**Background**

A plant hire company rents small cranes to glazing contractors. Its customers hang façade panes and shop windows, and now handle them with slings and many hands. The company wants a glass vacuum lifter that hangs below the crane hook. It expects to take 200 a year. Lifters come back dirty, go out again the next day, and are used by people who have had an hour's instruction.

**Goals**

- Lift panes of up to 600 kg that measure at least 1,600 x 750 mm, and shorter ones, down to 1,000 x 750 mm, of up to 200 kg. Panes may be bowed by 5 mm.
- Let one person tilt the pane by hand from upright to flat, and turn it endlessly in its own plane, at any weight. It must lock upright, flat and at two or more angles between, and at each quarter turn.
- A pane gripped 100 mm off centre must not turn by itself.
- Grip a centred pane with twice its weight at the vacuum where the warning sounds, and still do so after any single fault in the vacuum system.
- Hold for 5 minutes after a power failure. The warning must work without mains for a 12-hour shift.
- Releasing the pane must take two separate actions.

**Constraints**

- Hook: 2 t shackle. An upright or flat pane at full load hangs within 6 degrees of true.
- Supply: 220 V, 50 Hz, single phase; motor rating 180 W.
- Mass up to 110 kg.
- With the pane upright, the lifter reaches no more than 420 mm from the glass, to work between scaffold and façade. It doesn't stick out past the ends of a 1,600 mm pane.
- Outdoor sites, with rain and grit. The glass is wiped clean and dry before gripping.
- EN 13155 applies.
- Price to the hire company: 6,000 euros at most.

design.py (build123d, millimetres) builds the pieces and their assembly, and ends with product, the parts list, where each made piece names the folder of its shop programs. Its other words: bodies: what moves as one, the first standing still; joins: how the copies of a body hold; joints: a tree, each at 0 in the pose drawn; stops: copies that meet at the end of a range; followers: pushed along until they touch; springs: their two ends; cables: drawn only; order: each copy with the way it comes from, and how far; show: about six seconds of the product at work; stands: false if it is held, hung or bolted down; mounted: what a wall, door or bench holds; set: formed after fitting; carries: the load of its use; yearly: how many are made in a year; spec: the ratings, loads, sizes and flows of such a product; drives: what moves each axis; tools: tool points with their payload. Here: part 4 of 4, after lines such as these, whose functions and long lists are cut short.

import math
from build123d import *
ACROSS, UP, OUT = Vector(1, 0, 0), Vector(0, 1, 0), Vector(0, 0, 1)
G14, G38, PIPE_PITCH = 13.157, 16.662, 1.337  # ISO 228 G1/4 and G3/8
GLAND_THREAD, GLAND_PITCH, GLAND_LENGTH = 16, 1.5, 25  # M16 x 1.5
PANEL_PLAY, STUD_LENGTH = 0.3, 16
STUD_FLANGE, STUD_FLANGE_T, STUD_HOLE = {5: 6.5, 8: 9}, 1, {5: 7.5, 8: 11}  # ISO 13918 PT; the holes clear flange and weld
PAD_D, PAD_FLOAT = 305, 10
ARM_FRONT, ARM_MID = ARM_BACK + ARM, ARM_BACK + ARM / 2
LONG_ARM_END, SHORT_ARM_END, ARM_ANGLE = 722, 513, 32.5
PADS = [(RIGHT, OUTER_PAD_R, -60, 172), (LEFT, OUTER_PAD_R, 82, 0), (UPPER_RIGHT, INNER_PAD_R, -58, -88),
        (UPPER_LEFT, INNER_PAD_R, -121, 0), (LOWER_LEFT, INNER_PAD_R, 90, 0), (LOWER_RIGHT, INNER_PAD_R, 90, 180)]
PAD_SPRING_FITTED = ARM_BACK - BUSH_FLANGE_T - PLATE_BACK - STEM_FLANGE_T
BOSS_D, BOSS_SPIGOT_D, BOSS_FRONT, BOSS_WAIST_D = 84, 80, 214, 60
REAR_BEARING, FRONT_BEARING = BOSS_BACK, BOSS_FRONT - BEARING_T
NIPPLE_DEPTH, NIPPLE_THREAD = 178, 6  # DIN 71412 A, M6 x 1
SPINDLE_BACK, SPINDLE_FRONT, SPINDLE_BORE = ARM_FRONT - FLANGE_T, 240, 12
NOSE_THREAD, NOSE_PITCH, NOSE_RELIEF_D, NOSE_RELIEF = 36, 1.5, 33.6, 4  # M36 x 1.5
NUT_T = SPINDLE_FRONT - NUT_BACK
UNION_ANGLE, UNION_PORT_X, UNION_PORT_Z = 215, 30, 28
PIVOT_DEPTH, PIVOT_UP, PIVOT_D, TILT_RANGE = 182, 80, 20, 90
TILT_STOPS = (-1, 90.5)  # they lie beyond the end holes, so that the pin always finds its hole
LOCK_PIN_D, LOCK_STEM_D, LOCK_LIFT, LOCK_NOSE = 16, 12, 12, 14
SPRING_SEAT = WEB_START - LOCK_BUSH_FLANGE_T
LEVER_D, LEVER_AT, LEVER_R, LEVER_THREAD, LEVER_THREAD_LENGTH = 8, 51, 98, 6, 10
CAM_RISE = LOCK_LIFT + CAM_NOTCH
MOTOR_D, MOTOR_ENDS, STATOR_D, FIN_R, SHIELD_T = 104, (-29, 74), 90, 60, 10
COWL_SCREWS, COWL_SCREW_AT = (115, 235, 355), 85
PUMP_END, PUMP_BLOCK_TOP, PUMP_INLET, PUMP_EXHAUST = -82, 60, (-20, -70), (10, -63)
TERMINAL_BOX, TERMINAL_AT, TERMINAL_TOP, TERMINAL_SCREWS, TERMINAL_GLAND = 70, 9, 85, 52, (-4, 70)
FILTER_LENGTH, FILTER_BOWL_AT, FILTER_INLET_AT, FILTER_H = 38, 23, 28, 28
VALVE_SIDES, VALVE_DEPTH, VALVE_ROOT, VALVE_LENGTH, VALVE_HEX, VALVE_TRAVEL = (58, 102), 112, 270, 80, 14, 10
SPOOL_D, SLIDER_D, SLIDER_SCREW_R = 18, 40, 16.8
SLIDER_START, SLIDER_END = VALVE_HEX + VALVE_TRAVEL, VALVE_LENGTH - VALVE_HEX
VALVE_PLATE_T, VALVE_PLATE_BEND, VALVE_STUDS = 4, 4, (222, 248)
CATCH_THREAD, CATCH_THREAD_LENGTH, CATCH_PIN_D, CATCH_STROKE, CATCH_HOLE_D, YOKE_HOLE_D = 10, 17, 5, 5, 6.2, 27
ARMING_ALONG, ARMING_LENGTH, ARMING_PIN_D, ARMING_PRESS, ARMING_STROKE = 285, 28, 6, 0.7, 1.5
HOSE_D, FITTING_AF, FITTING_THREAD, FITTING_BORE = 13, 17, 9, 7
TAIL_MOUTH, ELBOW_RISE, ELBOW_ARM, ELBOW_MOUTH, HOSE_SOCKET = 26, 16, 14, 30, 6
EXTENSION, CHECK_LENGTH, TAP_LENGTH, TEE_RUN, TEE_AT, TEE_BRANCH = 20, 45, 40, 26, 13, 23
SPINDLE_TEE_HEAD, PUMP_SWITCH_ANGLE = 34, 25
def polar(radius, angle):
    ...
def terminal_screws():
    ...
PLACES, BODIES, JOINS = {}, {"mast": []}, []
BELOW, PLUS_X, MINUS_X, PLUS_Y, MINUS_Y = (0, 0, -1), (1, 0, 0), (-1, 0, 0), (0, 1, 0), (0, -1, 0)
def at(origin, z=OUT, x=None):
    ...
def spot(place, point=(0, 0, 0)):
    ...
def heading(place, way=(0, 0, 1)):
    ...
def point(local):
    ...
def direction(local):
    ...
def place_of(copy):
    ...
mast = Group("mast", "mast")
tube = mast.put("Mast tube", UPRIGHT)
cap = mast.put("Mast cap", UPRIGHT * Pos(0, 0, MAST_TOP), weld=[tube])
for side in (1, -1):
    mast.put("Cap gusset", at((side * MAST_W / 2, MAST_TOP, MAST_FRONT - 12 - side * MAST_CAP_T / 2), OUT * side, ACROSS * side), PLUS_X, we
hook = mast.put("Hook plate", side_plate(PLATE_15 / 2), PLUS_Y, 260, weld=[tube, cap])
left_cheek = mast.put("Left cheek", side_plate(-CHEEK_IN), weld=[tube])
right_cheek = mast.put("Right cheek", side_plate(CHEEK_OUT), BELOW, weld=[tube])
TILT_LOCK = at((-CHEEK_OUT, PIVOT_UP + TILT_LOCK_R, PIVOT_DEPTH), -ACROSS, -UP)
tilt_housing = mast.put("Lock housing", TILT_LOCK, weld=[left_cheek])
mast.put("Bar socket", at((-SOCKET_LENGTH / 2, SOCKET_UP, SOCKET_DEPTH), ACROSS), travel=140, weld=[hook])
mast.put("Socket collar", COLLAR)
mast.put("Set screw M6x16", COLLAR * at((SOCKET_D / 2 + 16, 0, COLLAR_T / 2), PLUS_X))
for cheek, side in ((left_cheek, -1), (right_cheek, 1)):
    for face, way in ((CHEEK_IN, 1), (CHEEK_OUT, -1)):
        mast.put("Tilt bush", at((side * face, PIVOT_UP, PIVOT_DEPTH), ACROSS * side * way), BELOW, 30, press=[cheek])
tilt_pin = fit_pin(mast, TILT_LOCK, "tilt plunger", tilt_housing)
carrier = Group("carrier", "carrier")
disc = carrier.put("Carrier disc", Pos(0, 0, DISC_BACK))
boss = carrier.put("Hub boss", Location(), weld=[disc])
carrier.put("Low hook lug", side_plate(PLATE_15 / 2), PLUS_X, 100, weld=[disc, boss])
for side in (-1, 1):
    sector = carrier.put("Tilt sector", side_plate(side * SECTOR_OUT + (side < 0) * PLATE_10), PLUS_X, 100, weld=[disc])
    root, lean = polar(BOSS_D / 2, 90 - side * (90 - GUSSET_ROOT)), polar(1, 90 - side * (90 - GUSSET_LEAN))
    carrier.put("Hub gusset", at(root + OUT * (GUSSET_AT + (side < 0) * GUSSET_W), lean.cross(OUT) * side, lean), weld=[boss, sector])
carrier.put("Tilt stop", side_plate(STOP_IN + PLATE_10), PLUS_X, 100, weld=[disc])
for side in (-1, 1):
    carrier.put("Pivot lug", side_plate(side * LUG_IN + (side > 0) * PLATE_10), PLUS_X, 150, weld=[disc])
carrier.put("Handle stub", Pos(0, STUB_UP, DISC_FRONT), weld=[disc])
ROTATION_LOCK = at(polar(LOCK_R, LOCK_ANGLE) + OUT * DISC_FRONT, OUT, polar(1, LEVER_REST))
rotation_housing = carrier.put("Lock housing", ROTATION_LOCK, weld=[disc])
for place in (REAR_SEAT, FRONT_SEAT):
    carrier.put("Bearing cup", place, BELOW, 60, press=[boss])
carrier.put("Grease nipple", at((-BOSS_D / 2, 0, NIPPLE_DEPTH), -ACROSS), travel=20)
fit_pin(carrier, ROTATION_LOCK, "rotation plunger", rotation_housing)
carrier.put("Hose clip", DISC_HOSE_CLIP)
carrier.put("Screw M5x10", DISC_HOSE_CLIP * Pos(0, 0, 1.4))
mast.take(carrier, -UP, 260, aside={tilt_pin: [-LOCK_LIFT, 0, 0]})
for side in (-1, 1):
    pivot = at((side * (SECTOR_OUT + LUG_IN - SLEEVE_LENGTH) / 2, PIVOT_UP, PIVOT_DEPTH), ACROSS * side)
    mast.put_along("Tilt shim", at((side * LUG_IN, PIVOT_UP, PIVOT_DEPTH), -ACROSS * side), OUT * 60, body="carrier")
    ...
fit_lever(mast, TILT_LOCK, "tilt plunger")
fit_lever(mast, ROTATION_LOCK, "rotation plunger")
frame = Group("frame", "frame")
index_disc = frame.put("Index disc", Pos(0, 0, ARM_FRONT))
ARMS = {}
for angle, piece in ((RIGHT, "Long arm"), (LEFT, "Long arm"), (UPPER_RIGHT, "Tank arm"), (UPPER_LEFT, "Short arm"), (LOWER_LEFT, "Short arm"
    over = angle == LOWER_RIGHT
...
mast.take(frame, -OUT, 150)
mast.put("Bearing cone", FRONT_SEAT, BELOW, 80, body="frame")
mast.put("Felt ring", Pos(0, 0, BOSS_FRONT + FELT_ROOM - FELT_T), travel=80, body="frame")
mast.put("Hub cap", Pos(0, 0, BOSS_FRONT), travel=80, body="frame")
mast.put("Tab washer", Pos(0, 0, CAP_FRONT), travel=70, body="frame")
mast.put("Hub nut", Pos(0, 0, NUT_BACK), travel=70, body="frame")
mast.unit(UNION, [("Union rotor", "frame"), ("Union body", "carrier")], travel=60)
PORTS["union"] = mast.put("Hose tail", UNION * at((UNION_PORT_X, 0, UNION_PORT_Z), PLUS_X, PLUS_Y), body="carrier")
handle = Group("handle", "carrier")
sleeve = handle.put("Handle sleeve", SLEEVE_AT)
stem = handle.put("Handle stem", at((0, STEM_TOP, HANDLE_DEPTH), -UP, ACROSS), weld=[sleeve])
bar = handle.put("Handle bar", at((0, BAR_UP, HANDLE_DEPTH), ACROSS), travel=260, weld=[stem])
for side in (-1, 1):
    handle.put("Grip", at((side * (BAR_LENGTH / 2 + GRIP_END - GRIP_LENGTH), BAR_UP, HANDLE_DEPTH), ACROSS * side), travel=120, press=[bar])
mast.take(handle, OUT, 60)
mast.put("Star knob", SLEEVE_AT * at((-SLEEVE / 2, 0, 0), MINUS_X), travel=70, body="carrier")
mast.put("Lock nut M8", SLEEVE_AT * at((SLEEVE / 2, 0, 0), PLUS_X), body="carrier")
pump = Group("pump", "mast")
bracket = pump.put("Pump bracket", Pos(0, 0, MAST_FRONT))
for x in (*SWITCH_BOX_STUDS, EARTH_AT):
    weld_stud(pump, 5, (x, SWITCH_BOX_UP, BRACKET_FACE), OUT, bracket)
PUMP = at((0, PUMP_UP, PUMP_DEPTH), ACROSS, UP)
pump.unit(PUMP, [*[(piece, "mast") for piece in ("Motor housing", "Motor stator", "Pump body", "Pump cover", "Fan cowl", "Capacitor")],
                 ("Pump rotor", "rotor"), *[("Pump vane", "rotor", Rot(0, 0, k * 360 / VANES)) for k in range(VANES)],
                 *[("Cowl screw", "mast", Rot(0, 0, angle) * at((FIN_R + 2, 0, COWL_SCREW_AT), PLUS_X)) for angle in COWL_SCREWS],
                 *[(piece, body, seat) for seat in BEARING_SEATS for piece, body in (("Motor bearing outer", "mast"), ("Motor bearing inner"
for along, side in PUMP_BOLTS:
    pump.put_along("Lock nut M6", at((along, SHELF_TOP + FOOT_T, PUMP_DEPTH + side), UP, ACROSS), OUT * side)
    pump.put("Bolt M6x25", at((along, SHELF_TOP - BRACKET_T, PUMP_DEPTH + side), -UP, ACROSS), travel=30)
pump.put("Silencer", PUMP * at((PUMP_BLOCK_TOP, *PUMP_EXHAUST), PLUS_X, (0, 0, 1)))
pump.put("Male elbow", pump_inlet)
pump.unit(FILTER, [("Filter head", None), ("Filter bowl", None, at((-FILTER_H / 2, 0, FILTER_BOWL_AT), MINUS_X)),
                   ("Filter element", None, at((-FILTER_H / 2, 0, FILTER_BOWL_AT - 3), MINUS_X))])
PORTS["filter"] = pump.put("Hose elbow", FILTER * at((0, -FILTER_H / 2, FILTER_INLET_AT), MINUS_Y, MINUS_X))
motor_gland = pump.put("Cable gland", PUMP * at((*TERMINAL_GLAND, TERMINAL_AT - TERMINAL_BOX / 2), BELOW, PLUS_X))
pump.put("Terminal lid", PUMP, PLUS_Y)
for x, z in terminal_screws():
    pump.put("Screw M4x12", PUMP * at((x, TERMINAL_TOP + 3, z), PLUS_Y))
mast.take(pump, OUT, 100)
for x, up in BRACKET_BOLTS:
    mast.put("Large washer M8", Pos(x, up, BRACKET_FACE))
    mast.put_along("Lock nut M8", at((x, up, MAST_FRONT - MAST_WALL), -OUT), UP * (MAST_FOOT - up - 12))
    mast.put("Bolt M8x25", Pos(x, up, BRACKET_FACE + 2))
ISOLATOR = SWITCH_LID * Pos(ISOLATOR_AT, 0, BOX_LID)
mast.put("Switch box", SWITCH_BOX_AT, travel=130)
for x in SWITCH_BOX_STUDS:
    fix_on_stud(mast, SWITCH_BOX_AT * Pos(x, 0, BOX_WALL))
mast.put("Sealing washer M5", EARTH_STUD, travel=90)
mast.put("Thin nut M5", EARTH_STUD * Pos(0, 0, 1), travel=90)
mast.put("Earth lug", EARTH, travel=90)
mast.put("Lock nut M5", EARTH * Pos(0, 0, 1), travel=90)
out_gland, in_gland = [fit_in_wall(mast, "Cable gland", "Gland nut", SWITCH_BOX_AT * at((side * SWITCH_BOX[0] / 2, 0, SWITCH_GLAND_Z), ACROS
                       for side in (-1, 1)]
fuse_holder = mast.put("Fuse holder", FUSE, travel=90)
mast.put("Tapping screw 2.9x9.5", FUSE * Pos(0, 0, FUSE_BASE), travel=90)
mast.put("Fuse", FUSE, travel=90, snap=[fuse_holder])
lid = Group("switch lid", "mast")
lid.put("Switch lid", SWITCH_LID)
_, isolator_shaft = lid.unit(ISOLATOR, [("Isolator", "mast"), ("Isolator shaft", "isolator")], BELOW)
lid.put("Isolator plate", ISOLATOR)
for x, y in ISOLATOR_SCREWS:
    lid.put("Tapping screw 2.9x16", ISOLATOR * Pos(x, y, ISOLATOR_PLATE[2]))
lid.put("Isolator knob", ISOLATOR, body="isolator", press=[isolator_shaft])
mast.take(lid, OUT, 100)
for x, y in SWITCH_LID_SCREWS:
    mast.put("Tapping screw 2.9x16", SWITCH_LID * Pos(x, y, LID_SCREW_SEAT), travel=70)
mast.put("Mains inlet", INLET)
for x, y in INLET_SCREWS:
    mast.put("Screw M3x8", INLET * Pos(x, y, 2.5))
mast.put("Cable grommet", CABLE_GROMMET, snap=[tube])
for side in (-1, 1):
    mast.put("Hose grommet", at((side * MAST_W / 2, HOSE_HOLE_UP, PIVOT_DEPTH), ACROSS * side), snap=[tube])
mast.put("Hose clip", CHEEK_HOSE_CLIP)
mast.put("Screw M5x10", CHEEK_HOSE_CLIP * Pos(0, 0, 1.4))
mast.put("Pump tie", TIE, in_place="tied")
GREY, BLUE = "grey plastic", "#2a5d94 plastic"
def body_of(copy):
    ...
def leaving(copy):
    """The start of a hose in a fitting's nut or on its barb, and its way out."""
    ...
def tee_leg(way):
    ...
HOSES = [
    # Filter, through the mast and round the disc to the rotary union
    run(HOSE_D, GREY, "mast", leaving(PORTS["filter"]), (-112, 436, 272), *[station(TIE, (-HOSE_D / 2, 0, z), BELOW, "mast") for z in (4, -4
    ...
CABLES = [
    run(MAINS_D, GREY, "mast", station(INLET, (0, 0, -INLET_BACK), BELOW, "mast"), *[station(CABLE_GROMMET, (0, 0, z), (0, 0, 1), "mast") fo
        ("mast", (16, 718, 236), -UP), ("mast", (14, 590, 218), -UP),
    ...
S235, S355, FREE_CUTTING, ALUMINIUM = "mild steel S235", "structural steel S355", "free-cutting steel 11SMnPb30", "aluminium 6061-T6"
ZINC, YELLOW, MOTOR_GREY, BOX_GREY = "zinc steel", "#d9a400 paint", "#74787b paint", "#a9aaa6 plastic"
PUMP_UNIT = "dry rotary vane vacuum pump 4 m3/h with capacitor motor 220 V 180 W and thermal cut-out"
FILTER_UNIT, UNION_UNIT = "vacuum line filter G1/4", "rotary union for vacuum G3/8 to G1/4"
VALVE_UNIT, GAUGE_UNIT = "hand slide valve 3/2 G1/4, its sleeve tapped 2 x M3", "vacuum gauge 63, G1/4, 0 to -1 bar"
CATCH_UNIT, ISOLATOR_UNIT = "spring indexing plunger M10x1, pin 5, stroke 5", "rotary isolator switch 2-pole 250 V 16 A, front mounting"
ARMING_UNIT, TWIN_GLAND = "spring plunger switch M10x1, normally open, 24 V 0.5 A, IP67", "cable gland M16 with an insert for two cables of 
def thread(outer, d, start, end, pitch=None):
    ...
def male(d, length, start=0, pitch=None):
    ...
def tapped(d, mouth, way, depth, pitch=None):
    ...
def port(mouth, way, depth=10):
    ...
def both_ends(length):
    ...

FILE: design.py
def made(material, finish, *threads):
    return {"material": material, "finish": finish, **({"threads": list(threads)} if threads else {})}


def bought(name, material=None, finish=None, grams=None, *threads):
    entry = {"bought": name, "material": material, "finish": finish, "grams": grams, "threads": list(threads)}
    return {key: value for key, value in entry.items() if value}


def plated(name):
    return bought(name, finish=ZINC)


def fitting(name, grams, *threads):
    return bought(name, "brass", "nickel", grams, *threads)


def panel_nut(d, pitch, height, grams):
    return fitting(f"panel nut M{d} x {pitch}", grams, tapped(d, (0, 0, 0), OUT, height, pitch))


def with_folders(pieces):
    return {name: entry if "bought" in entry else {"folder": name.lower().replace(" ", "_"), **entry} for name, entry in pieces.items()}


def joint(name, kind, on, moves, place, way=(0, 0, 1), **words):
    return {"name": name, "type": kind, "on": on, "moves": moves, "at": point(place.position), "axis": direction(heading(place, way)), **words}


def suction(start, end, clear_bore, **valve):
    """A passage between two hose ends; each point lies in the fitting's bore."""
    inlet, outlet = [point(seat - way * 2 * HOSE_SOCKET) for _, seat, way in (start, end)]
    return {"of": "air", "bar": -VACUUM_BAR, "in": inlet, "out": outlet, "bore": clear_bore, **valve}


def spring(copy, place, lower, upper, fitted):
    return {"copy": copy, "from": [lower, point(place.position)], "to": [upper, point(spot(place, (0, 0, fitted)))]}


PIPE_MALE = male(G14, FITTING_THREAD, pitch=PIPE_PITCH)
MOTOR_THREADS = [*[tapped(4, (x, TERMINAL_TOP, z), MINUS_Y, 12) for x, z in terminal_screws()],
                 *[tapped(4, polar(FIN_R, angle) + OUT * COWL_SCREW_AT, polar(-1, angle), 6) for angle in COWL_SCREWS],
                 tapped(GLAND_THREAD, (*TERMINAL_GLAND, TERMINAL_AT - TERMINAL_BOX / 2), OUT, 3, GLAND_PITCH)]
LOCK_RANGE = {"slide": [0, CAM_RISE], "turn": [0, 180]}
PAD_NUMBERS = range(1, len(PADS) + 1)
# 600 kg. At the alarm's 0.6 bar a pad pulls with 4.2 kN. Flat, either circuit alone then holds 2.16 times the load;
# upright, by a friction of 0.5, both together hold 2.16 times, and either alone 1.08 times while the pane is set down.
RATED_NEWTONS, VACUUM_BAR = 5890, 0.7

product = {
    "name": "Glass vacuum lifter, six pads, 600 kg, hand tilt and rotation",
    "yearly": 200,
    "pieces": with_folders({
        "Mast tube": made(S355, ZINC),
        "Mast cap": made(S355, ZINC),
        "Cap gusset": made(S355, ZINC),
        "Hook plate": made(S355, ZINC),
        "Left cheek": made(S355, ZINC),
        "Right cheek": made(S355, ZINC),
        "Bar socket": made(S235, ZINC),
        "Socket collar": made(FREE_CUTTING, ZINC),
        "Pump bracket": made(S355, ZINC),
        "Carrier disc": made(S355, ZINC),
        "Hub boss": made(S355, ZINC),
        "Low hook lug": made(S355, ZINC),
        "Tilt sector": made(S355, ZINC),
        "Hub gusset": made(S355, ZINC),
        "Tilt stop": made(S355, ZINC),
        "Pivot lug": made(S355, ZINC),
        "Tilt sleeve": made("alloy steel 42CrMo4", "steel"),
        "Tilt bush": made("phosphor bronze", "bronze"),
        "Lock housing": made(S355, ZINC),
        "Lock bush": made("phosphor bronze", "bronze"),
        "Lock pin": made("alloy steel 42CrMo4", "steel"),
        "Lock cap": made(FREE_CUTTING, ZINC),
        "Lock lever": made("alloy steel 42CrMo4", ZINC),
        "Lock spring": made("spring steel", "steel"),
        "Handle stub": made(S235, ZINC),
        "Handle sleeve": made(S235, ZINC),
        "Handle stem": made(S235, ZINC),
        "Handle bar": made(S235, ZINC),
        "Spindle": made("alloy steel 42CrMo4", "steel", thread(True, NOSE_THREAD, (0, 0, BOSS_FRONT + NOSE_RELIEF - 1), (0, 0, SPINDLE_FRONT), NOSE_PITCH)),
        "Hub cap": made(S355, ZINC),
        "Tab washer": {**made("steel DC01", ZINC), "set": True},
        "Hub nut": made("steel C45", ZINC, thread(False, NOSE_THREAD, (0, 0, 0), (0, 0, NUT_T), NOSE_PITCH)),
        "Index disc": made(S355, ZINC),
        "Back ring": made(S355, ZINC),
        "Long arm": made(S355, ZINC),
        "Short arm": made(S355, ZINC),
        "Tank arm": made(S355, ZINC),
        "Cover spacer": made(S235, ZINC),
        "Cover": made(S235, YELLOW),
        "Alarm plate": made(S235, ZINC),
        "Tank shell": made(S235, YELLOW),
        "Tank foot": made(S235, YELLOW),
        "Tank head": made(S235, YELLOW),
        "Port boss": made(S235, YELLOW),
        "Pad plate": made(ALUMINIUM, "aluminium"),
        "Pad seal": made("rubber NBR", "black rubber"),
        "Pad stem": made("steel C45", ZINC),
        "Stem bush": made("phosphor bronze", "bronze"),
        "Stop washer": made(S235, ZINC),
        "Pad spring": made("stainless steel 304", "stainless steel"),
        "Valve bracket": made(S355, ZINC),
        "Valve yoke": made(S355, ZINC),
        "Manifold": made(ALUMINIUM, "aluminium"),
        "Alarm board": made("FR4", "green plastic"),
        "Alarm window": made("acrylic", "white plastic"),
        "Motor housing": bought(PUMP_UNIT, "aluminium", MOTOR_GREY, 1530, *MOTOR_THREADS),
        "Motor stator": bought(PUMP_UNIT, "steel", "copper", 2050),
        "Pump body": bought(PUMP_UNIT, "cast iron", MOTOR_GREY, 2000,
                            *[port((PUMP_BLOCK_TOP, y, z), MINUS_X, 11) for y, z in (PUMP_INLET, PUMP_EXHAUST)]),
        "Pump cover": bought(PUMP_UNIT, "cast iron", MOTOR_GREY, 380),
        "Fan cowl": bought(PUMP_UNIT, "PP", MOTOR_GREY, 60),
        "Cowl screw": bought(PUMP_UNIT, "steel", ZINC, 1.5, male(4, 8)),
        "Capacitor": bought(PUMP_UNIT, "PP", "#8e8f8a plastic", 80),
        "Pump rotor": bought(PUMP_UNIT, "steel", "steel", 1350),
        "Pump vane": bought(PUMP_UNIT, "carbon", "black plastic", 5),
        "Motor bearing outer": bought(PUMP_UNIT, "steel", "steel", 26),
        "Motor bearing inner": bought(PUMP_UNIT, "steel", "steel", 11),
        "Terminal lid": bought("terminal box lid for a frame 63 motor", "aluminium", "#85888a paint", 85),
        "Silencer": bought("exhaust silencer G1/4", "aluminium", "aluminium", 60, PIPE_MALE),
        "Filter head": bought(FILTER_UNIT, "aluminium", MOTOR_GREY, 65, port((0, 0, 0), OUT), port((0, -FILTER_H / 2, FILTER_INLET_AT), PLUS_Y)),
        "Filter bowl": bought(FILTER_UNIT, "PA6", "#a8925f plastic", 9),
        "Filter element": bought(FILTER_UNIT, "sintered bronze", "bronze", 15),
        "Bearing cup": bought("tapered roller bearing 32008", "steel", "steel", 90),
        "Bearing cone": bought("tapered roller bearing 32008", "steel", "steel", 185),
        "Grease nipple": bought("grease nipple DIN 71412 A M6", "steel", ZINC, 3, male(NIPPLE_THREAD, 5.5)),
        "Tilt shim": bought("shim DIN 988 20 x 28 x 1.4", "steel", "steel", 3.3),
        "Union rotor": bought(UNION_UNIT, "stainless steel 304", "steel", 48, male(G38, 10, pitch=PIPE_PITCH)),
        "Union body": bought(UNION_UNIT, "aluminium", "aluminium", 115, port((UNION_PORT_X, 0, UNION_PORT_Z), MINUS_X, 11)),
        "Hose tail": fitting("straight hose fitting G1/4 for hose 8x13", 35, PIPE_MALE),
        "Hose elbow": fitting("swivel hose elbow G1/4 for hose 8x13", 55, PIPE_MALE),
        "Barb tail": fitting("straight hose barb G1/4 for hose 8x13, with its wing clamp", 31, PIPE_MALE),
        "Barb elbow": fitting("swivel elbow G1/4 with a barb for hose 8x13 and its wing clamp", 49, PIPE_MALE),
        "Male elbow": fitting("swivel elbow G1/4 male to male", 48, PIPE_MALE,
                              thread(True, G14, (ELBOW_ARM, 0, ELBOW_RISE), (ELBOW_ARM + FITTING_THREAD, 0, ELBOW_RISE), PIPE_PITCH)),
        "Street elbow": fitting("swivel elbow G1/4 male to female", 42, PIPE_MALE, port((ELBOW_ARM, 0, ELBOW_RISE), MINUS_X)),
        "Spindle tee": fitting("swivel hose tee G3/8 for hose 8x13, with a G1/4 port in its head", 105, male(G38, FITTING_THREAD, pitch=PIPE_PITCH),
                               port((0, 0, SPINDLE_TEE_HEAD), BELOW)),
        "Gauge tee": fitting("street tee G1/4", 62, male(G14, FITTING_THREAD + VALVE_PLATE_T, pitch=PIPE_PITCH),
                             port((0, 0, TEE_RUN), BELOW), port((TEE_BRANCH, 0, TEE_AT), MINUS_X)),
        "Extension": fitting("extension G1/4 x 20", 32, PIPE_MALE, port((0, 0, EXTENSION), BELOW, 11)),
        "Gauge union": fitting("swivel gauge connector G1/4 with union nut", 30, PIPE_MALE, port((0, 0, EXTENSION), BELOW, 11)),
        "Drain plug": fitting("hexagon plug G1/4", 22, PIPE_MALE),
        "Pad screen": bought("porous filter disc 18 x 2, 100 um", "sintered bronze", "bronze", 2.8),
        "Check valve": fitting("vacuum check valve G1/4, NBR seat, with strainer", 75, *both_ends(CHECK_LENGTH)),
        "Right tap body": fitting("mini ball valve G1/4, red handle", 70, *both_ends(TAP_LENGTH)),
        "Right tap ball": bought("mini ball valve G1/4, red handle", "brass", "#8a1420 plastic", 12),
        "Left tap body": fitting("mini ball valve G1/4, black handle", 70, *both_ends(TAP_LENGTH)),
        "Left tap ball": bought("mini ball valve G1/4, black handle", "brass", "black plastic", 12),
        "Valve spool": fitting(VALVE_UNIT, 150, *both_ends(VALVE_LENGTH)),
        "Valve slider": bought(VALVE_UNIT, "aluminium", "#8e1a16 paint", 100,
                               *[tapped(3, (x, 0, SLIDER_END), BELOW, 9) for x in (SLIDER_SCREW_R, -SLIDER_SCREW_R)]),
        "Catch body": bought(CATCH_UNIT, "steel", "blackened steel", 10, thread(True, CATCH_THREAD, (0, 0, 0), (0, 0, CATCH_THREAD_LENGTH), 1)),
        "Catch pin": bought(CATCH_UNIT, "steel", "black plastic", 9),
        "Arming switch": bought(ARMING_UNIT, "stainless steel 304", "stainless steel", 11, thread(True, CATCH_THREAD, (0, 0, 0), (0, 0, CATCH_THREAD_LENGTH), 1)),
        "Arming plunger": bought(ARMING_UNIT, "steel", "steel", 3),
        "Gauge case": bought(GAUGE_UNIT, "stainless steel 304", "stainless steel", 130, PIPE_MALE),
        "Gauge dial": bought(GAUGE_UNIT, "aluminium", "white paint", 5),
        "Gauge needle": bought(GAUGE_UNIT, "aluminium", "black paint", 1),
        "Gauge glass": bought(GAUGE_UNIT, "glass", "clear", 9),
        "Gauge plug": bought(GAUGE_UNIT, "rubber NBR", "black rubber", 0.3),
        "Vacuum switch": fitting("vacuum switch G1/4, 42 V 2 A, opens when weaker than -60 kPa", 70, PIPE_MALE),
        "Hose clip": bought("P-clip 13 mm", "steel", ZINC, 7),
        "Hose grommet": bought("grommet 20 x 14", "rubber EPDM", "black rubber", 2),
        "Cable grommet": bought("grommet 14 x 8", "rubber EPDM", GREY, 1.5),
        "Felt ring": bought("oiled felt ring 68 x 80 x 4", "felt", "grey plastic", 2),
        "Cable tie": bought("cable tie 4.5 x 300", "PA6", "white plastic", 2),
        "Pump tie": bought("cable tie 7 x 150", "PA6", "black plastic", 1),
        "Switch box": bought("enclosure base 136 x 45 x 60, IP65, drilled", "ABS V0", BOX_GREY, 76),
        "Switch lid": bought("enclosure lid 136 x 45 with its gasket, drilled", "ABS V0", BOX_GREY, 20),
        "Isolator": bought(ISOLATOR_UNIT, "PA6 V0", "black plastic", 75),
        "Isolator shaft": bought(ISOLATOR_UNIT, "steel", "steel", 5),
        "Isolator plate": bought("yellow front plate 48 x 40 with its gasket", "PA6 V0", "#e0c010 plastic", 9),
        "Isolator knob": bought("red knob 32 for a square shaft of 4", "PA6 V0", "#c8141a plastic", 10),
        "Fuse holder": bought("chassis fuse holder 5 x 20, 250 V 6.3 A", "PA6 V0", "black plastic", 2.5),
        "Fuse": bought("cartridge fuse 5 x 20, T 3.15 A 250 V", "glass", "white plastic", 1),
        "Earth lug": bought("ring terminal M5 for two earth wires", "copper", "tin", 1.3),
        "Mains inlet": bought("locking mains inlet 250 V 16 A, IP65, D-size", "PA6 V0", "black plastic", 15),
        "Cable gland": bought("GLAND M16", None, BOX_GREY),
        "Twin gland": bought(TWIN_GLAND, "PA6", BOX_GREY, 9, male(GLAND_THREAD, 8, pitch=GLAND_PITCH)),
        "Black twin gland": bought(TWIN_GLAND + ", black", "PA6", "black plastic", 9, male(GLAND_THREAD, 8, pitch=GLAND_PITCH)),
        "Gland nut": panel_nut(GLAND_THREAD, GLAND_PITCH, 3, 2.8),
        "Panel nut M8": panel_nut(8, 1, 2, 0.6),
        "Alarm box": bought("enclosure base 85 x 62 x 45 with battery clips glued in, drilled", "ABS", BOX_GREY, 54),
        "Sound membrane": bought("waterproof acoustic membrane 36 x 19, polyurethane film, self-adhesive", "polyurethane", "white plastic", 0.2),
        "Alarm lid": bought("enclosure lid 85 x 62, cut out", "ABS", BOX_GREY, 18),
        "Battery": bought("lithium-polymer pack 7.4 V 1000 mAh, 53 x 26.5 x 17.5, with protection circuit and lead", "aluminium", "#2c6b3a plastic", 45),
        "Test button": bought("push button 30 V 0.5 A, M8", "steel", "blackened steel", 4, male(8, 6, pitch=1)),
        "Charge socket": bought("JACK 5.5x2.1", None, "blackened steel"),
        "Ball knob": bought("ball knob DIN 319 25 M6", "bakelite", "black plastic", 11, tapped(LEVER_THREAD, (0, 0, 0), OUT, LEVER_THREAD_LENGTH + 2)),
        "Star knob": bought("star knob DIN 6336 50 with stud M8x60", "PA6", "black plastic", 58, male(8, 60)),
        "Grip": bought("handle grip 25 x 108", "rubber", "black rubber", 28),
        "O-ring": bought("ORING 14x2", "rubber NBR", "black rubber"),
        "Weld stud M8": bought("weld stud ISO 13918 M8x16", "steel", ZINC, 6, male(8, STUD_LENGTH, -STUD_FLANGE_T)),
        "Weld stud M5": bought("weld stud ISO 13918 M5x16", "steel", ZINC, 2.4, male(5, STUD_LENGTH, -STUD_FLANGE_T)),
        "Bolt M12x60": plated("ISO4017 M12x60"),
        "Bolt M12x25": plated("ISO4017 M12x25"),
        "Bolt M8x25": plated("ISO4017 M8x25"),
        "Bolt M6x25": plated("ISO4017 M6x25"),
        "Lock nut M12": plated("ISO7040 M12"),
        "Lock nut M8": plated("ISO7040 M8"),
        "Lock nut M6": plated("ISO7040 M6"),
        "Lock nut M5": plated("ISO7040 M5"),
        "Thin nut M10x1": plated("ISO4035 M10x1"),
        "Thin nut M5": plated("ISO4035 M5"),
        "Lock washer M12": bought("ribbed lock washer 13 x 18 x 1.5", "spring steel", ZINC, 1.4),
        "Lock washer M10": bought("ribbed lock washer 10.5 x 16 x 1.5", "spring steel", ZINC, 1.3),
        "Sealing washer M5": bought("bonded sealing washer 5.2 x 12 x 1", "steel", ZINC, 0.6),
        "Washer M12": plated("ISO7089 M12"),
        "Washer M8": plated("ISO7089 M8"),
        "Large washer M8": bought("large washer ISO 7093 8.4 x 24 x 2", "steel", ZINC, 6),
        "Large washer M6": bought("large washer ISO 7093 6.4 x 18 x 1.6", "steel", ZINC, 3),
        "Cap screw M10x25": plated("ISO4762 M10x25"),
        "Cap screw M5x30": plated("ISO4762 M5x30"),
        "Cap screw M3x10": plated("ISO4762 M3x10"),
        "Countersunk screw M12x30": plated("ISO10642 M12x30"),
        "Button screw M6x16": plated("ISO7380 M6x16"),
        "Set screw M6x16": plated("ISO4026 M6x16"),
        "Set screw M5x8": plated("ISO4026 M5x8"),
        "Screw M5x10": plated("ISO7045 M5x10"),
        "Screw M4x12": plated("ISO7045 M4x12"),
        "Screw M3x8": plated("ISO7045 M3x8"),
        "Tapping screw 2.9x16": plated("TAPPING 2.9x16"),
        "Tapping screw 2.9x9.5": plated("TAPPING 2.9x9.5"),
    }),
    "bodies": BODIES,
    "joins": JOINS,
    "joints": [
        joint("tilt lock", "turn-slide", "mast", "tilt plunger", TILT_LOCK, range=LOCK_RANGE, holds_by=["Lock lever-1", "Lock housing-1"]),
        # The tilt is not balanced: a heavy pane is tilted by the crane with its lower edge set down, which also takes the load off the pin
        joint("tilt", "hinge", "mast", "carrier", at((0, PIVOT_UP, PIVOT_DEPTH), -ACROSS), range=list(TILT_STOPS),
              after={"tilt lock.slide": LOCK_LIFT}, holds_by=["Lock pin-1", "Tilt sector-1"]),
        joint("rotation lock", "turn-slide", "carrier", "rotation plunger", ROTATION_LOCK, range=LOCK_RANGE, holds_by=["Lock lever-2", "Lock housing-2"]),
        joint("rotation", "hinge", "carrier", "frame", Pos(0, 0, (REAR_BEARING + BOSS_FRONT) / 2),
              after={"rotation lock.slide": LOCK_LIFT}, holds_by=["Lock pin-2", "Index disc-1"]),
        # A pad can also swivel on its stem as far as its hose lets it
        *[joint(f"float {k}", "slide", "frame", f"pad {k}", Pos(PAD_AXES[k - 1] + OUT * ARM_MID), range=[0, PAD_FLOAT]) for k in PAD_NUMBERS],
        joint("catch", "slide", "frame", "catch", CATCH, range=[0, CATCH_STROKE], holds_by=["Catch pin-1", "Catch body-1"]),
        joint("suction", "slide", "frame", "sliders", VALVES[0] * Pos(0, 0, VALVE_LENGTH / 2), BELOW, range=[0, VALVE_TRAVEL],
              after={"catch": CATCH_STROKE}, holds_by=["Catch pin-1", "Valve yoke-1"]),
        joint("arming", "slide", "frame", "arming plunger", ARMING, range=[0, ARMING_STROKE]),
        *[joint(f"{side.lower()} tap", "hinge", body_of(body), body_of(ball), place_of(body) * Pos(0, 0, TAP_LENGTH / 2), PLUS_Y,
                range=[0, 90], holds_by=[ball, body]) for side, (body, ball) in TAPS.items()],
        joint("isolator", "hinge", "mast", "isolator", ISOLATOR, BELOW, range=[0, 90], holds_by=["Isolator shaft-1", "Isolator-1"]),
        joint("pump", "hinge", "mast", "rotor", PUMP),
    ],
    "stops": [
        {"joint": "tilt", "at": TILT_STOPS[0], "between": ["Left cheek-1", "Carrier disc-1"]},
        {"joint": "tilt", "at": TILT_STOPS[1], "between": ["Right cheek-1", "Tilt stop-1"]},
        *[{"joint": f"float {k}", "at": 0, "between": [f"Stop washer-{k}", ARMS[PADS[k - 1][0]]]} for k in PAD_NUMBERS],
        *[{"joint": f"float {k}", "at": PAD_FLOAT, "between": [f"Pad stem-{k}", f"Stem bush-{k}"]} for k in PAD_NUMBERS],
        *[{"joint": "suction", "at": end, "between": ["Valve slider-1", "Valve spool-1"]} for end in (0, VALVE_TRAVEL)],
    ],
    "followers": [
        *[{"joint": f"{name} lock.slide", "between": [f"Lock lever-{k}", f"Lock housing-{k}"], "toward": -1} for k, name in ((1, "tilt"), (2, "rotation"))],
        {"joint": "arming", "between": ["Arming plunger-1", "Valve yoke-1"], "toward": -1},
    ],
    "springs": [
        *[spring(f"Lock spring-{k}", place_of(f"Lock spring-{k}"), plunger, holder, SPRING_SEAT - LOCK_NOSE)
          for k, plunger, holder in ((1, "tilt plunger", "mast"), (2, "rotation plunger", "carrier"))],
        *[spring(f"Pad spring-{k}", place_of(f"Pad spring-{k}"), f"pad {k}", "frame", PAD_SPRING_FITTED) for k in PAD_NUMBERS],
    ],
    # Only the pump is driven: 180 W at 2750 rpm. Tilt and rotation are moved by hand.
    "drives": [{"joint": "pump", "by": ["Motor stator-1", "Pump rotor-1"], "rated": 0.62, "peak": 1.3, "speed": 16500, "brake": False}],
    # The pane's middle lies on the spindle's axis; the six pads carry it
    "tools": [{"on": "Spindle-1", "at": point((0, 0, 0)), "payload_kg": 600}],

    # Rail 220 V 50 Hz, 1.6 A running and 5 A starting: mains inlet, 3 x 1.5 mm2 cable, two-pole isolator, fuse T 3.15 A,
    #   3 x 1.5 mm2 cable, pump motor with its thermal cut-out and fan.
    #   The isolator is the stop: it cuts the pump, and the check valves keep the grip.
    #   The earth cores meet on a stud of their own in the switch box.
    # Rail 7.4 V, 10 mA on watch and 70 mA in alarm, from the battery on the frame (J1) through a fuse;
    #   charged from 12 V (J3) at 200 mA up to 8.4 V, indoors and above 0 degrees.
    #   The valve yoke switches it on with the suction (J2), so it draws nothing between lifts; the test button (J6) does the same.
    #   The timer pulses buzzer and red lamp unless the vacuum switches of both circuits (J4, J5) and of the pump (J7), in series, are closed
    #   and the battery has 7.2 V; only then is the lamp green. So a leak, a mains failure, a break in that loop and a weak battery all sound it.
    # Vacuum: pump, filter, union, spindle, tee; then in each circuit check valve, reserve, slide valve, gauge, manifold and three screened pads.
    "cables": HOSES + CABLES,
    "order": mast.steps,
    "show": [
        {"move": {"isolator": 90, "catch": CATCH_STROKE, **{f"float {k}": PAD_FLOAT for k in PAD_NUMBERS}}, "seconds": 0.5},
        {"move": {"pump": 720, "suction": VALVE_TRAVEL}, "seconds": 0.5, "steady": True},
        {"move": {"pump": 1440, "catch": 0, "rotation lock.turn": 180, **{f"float {k}": 0 for k in PAD_NUMBERS}}, "seconds": 0.6},
        {"move": {"pump": 3600, "rotation": 180}, "seconds": 2},
        {"move": {"pump": 4320, "rotation lock.turn": 0, "tilt lock.turn": 180}, "seconds": 0.6},
        {"move": {"pump": 6120, "tilt": TILT_RANGE}, "seconds": 1.6},
        {"move": {"pump": 6840, "tilt lock.turn": 0}, "seconds": 0.5},
    ],
    "carries": [{"on": [f"Pad plate-{k}" for k in PAD_NUMBERS], "newtons": RATED_NEWTONS}],
    "stands": False,
    "mounted": ["Hook plate-1"],
    "spec": {"grams": 95000, "size": [2 * LONG_ARM_END, None, None], "volts": 220, "watts": 180,
             "flows": [suction(tee_leg(1), leaving(PORTS["union"]), 6),
                       *[suction(leaving(PORTS[circuit, "reserve"]), leaving(PORTS[circuit, "check"]), 6) for circuit in ("grey", "blue")],
                       *[suction(leaving(PORTS[circuit, "valve"]), leaving(PORTS[circuit, "feed"]), 3,
                                 open={"catch": CATCH_STROKE, "suction": VALVE_TRAVEL}, shut={"suction": 0}) for circuit in ("grey", "blue")]]},
}
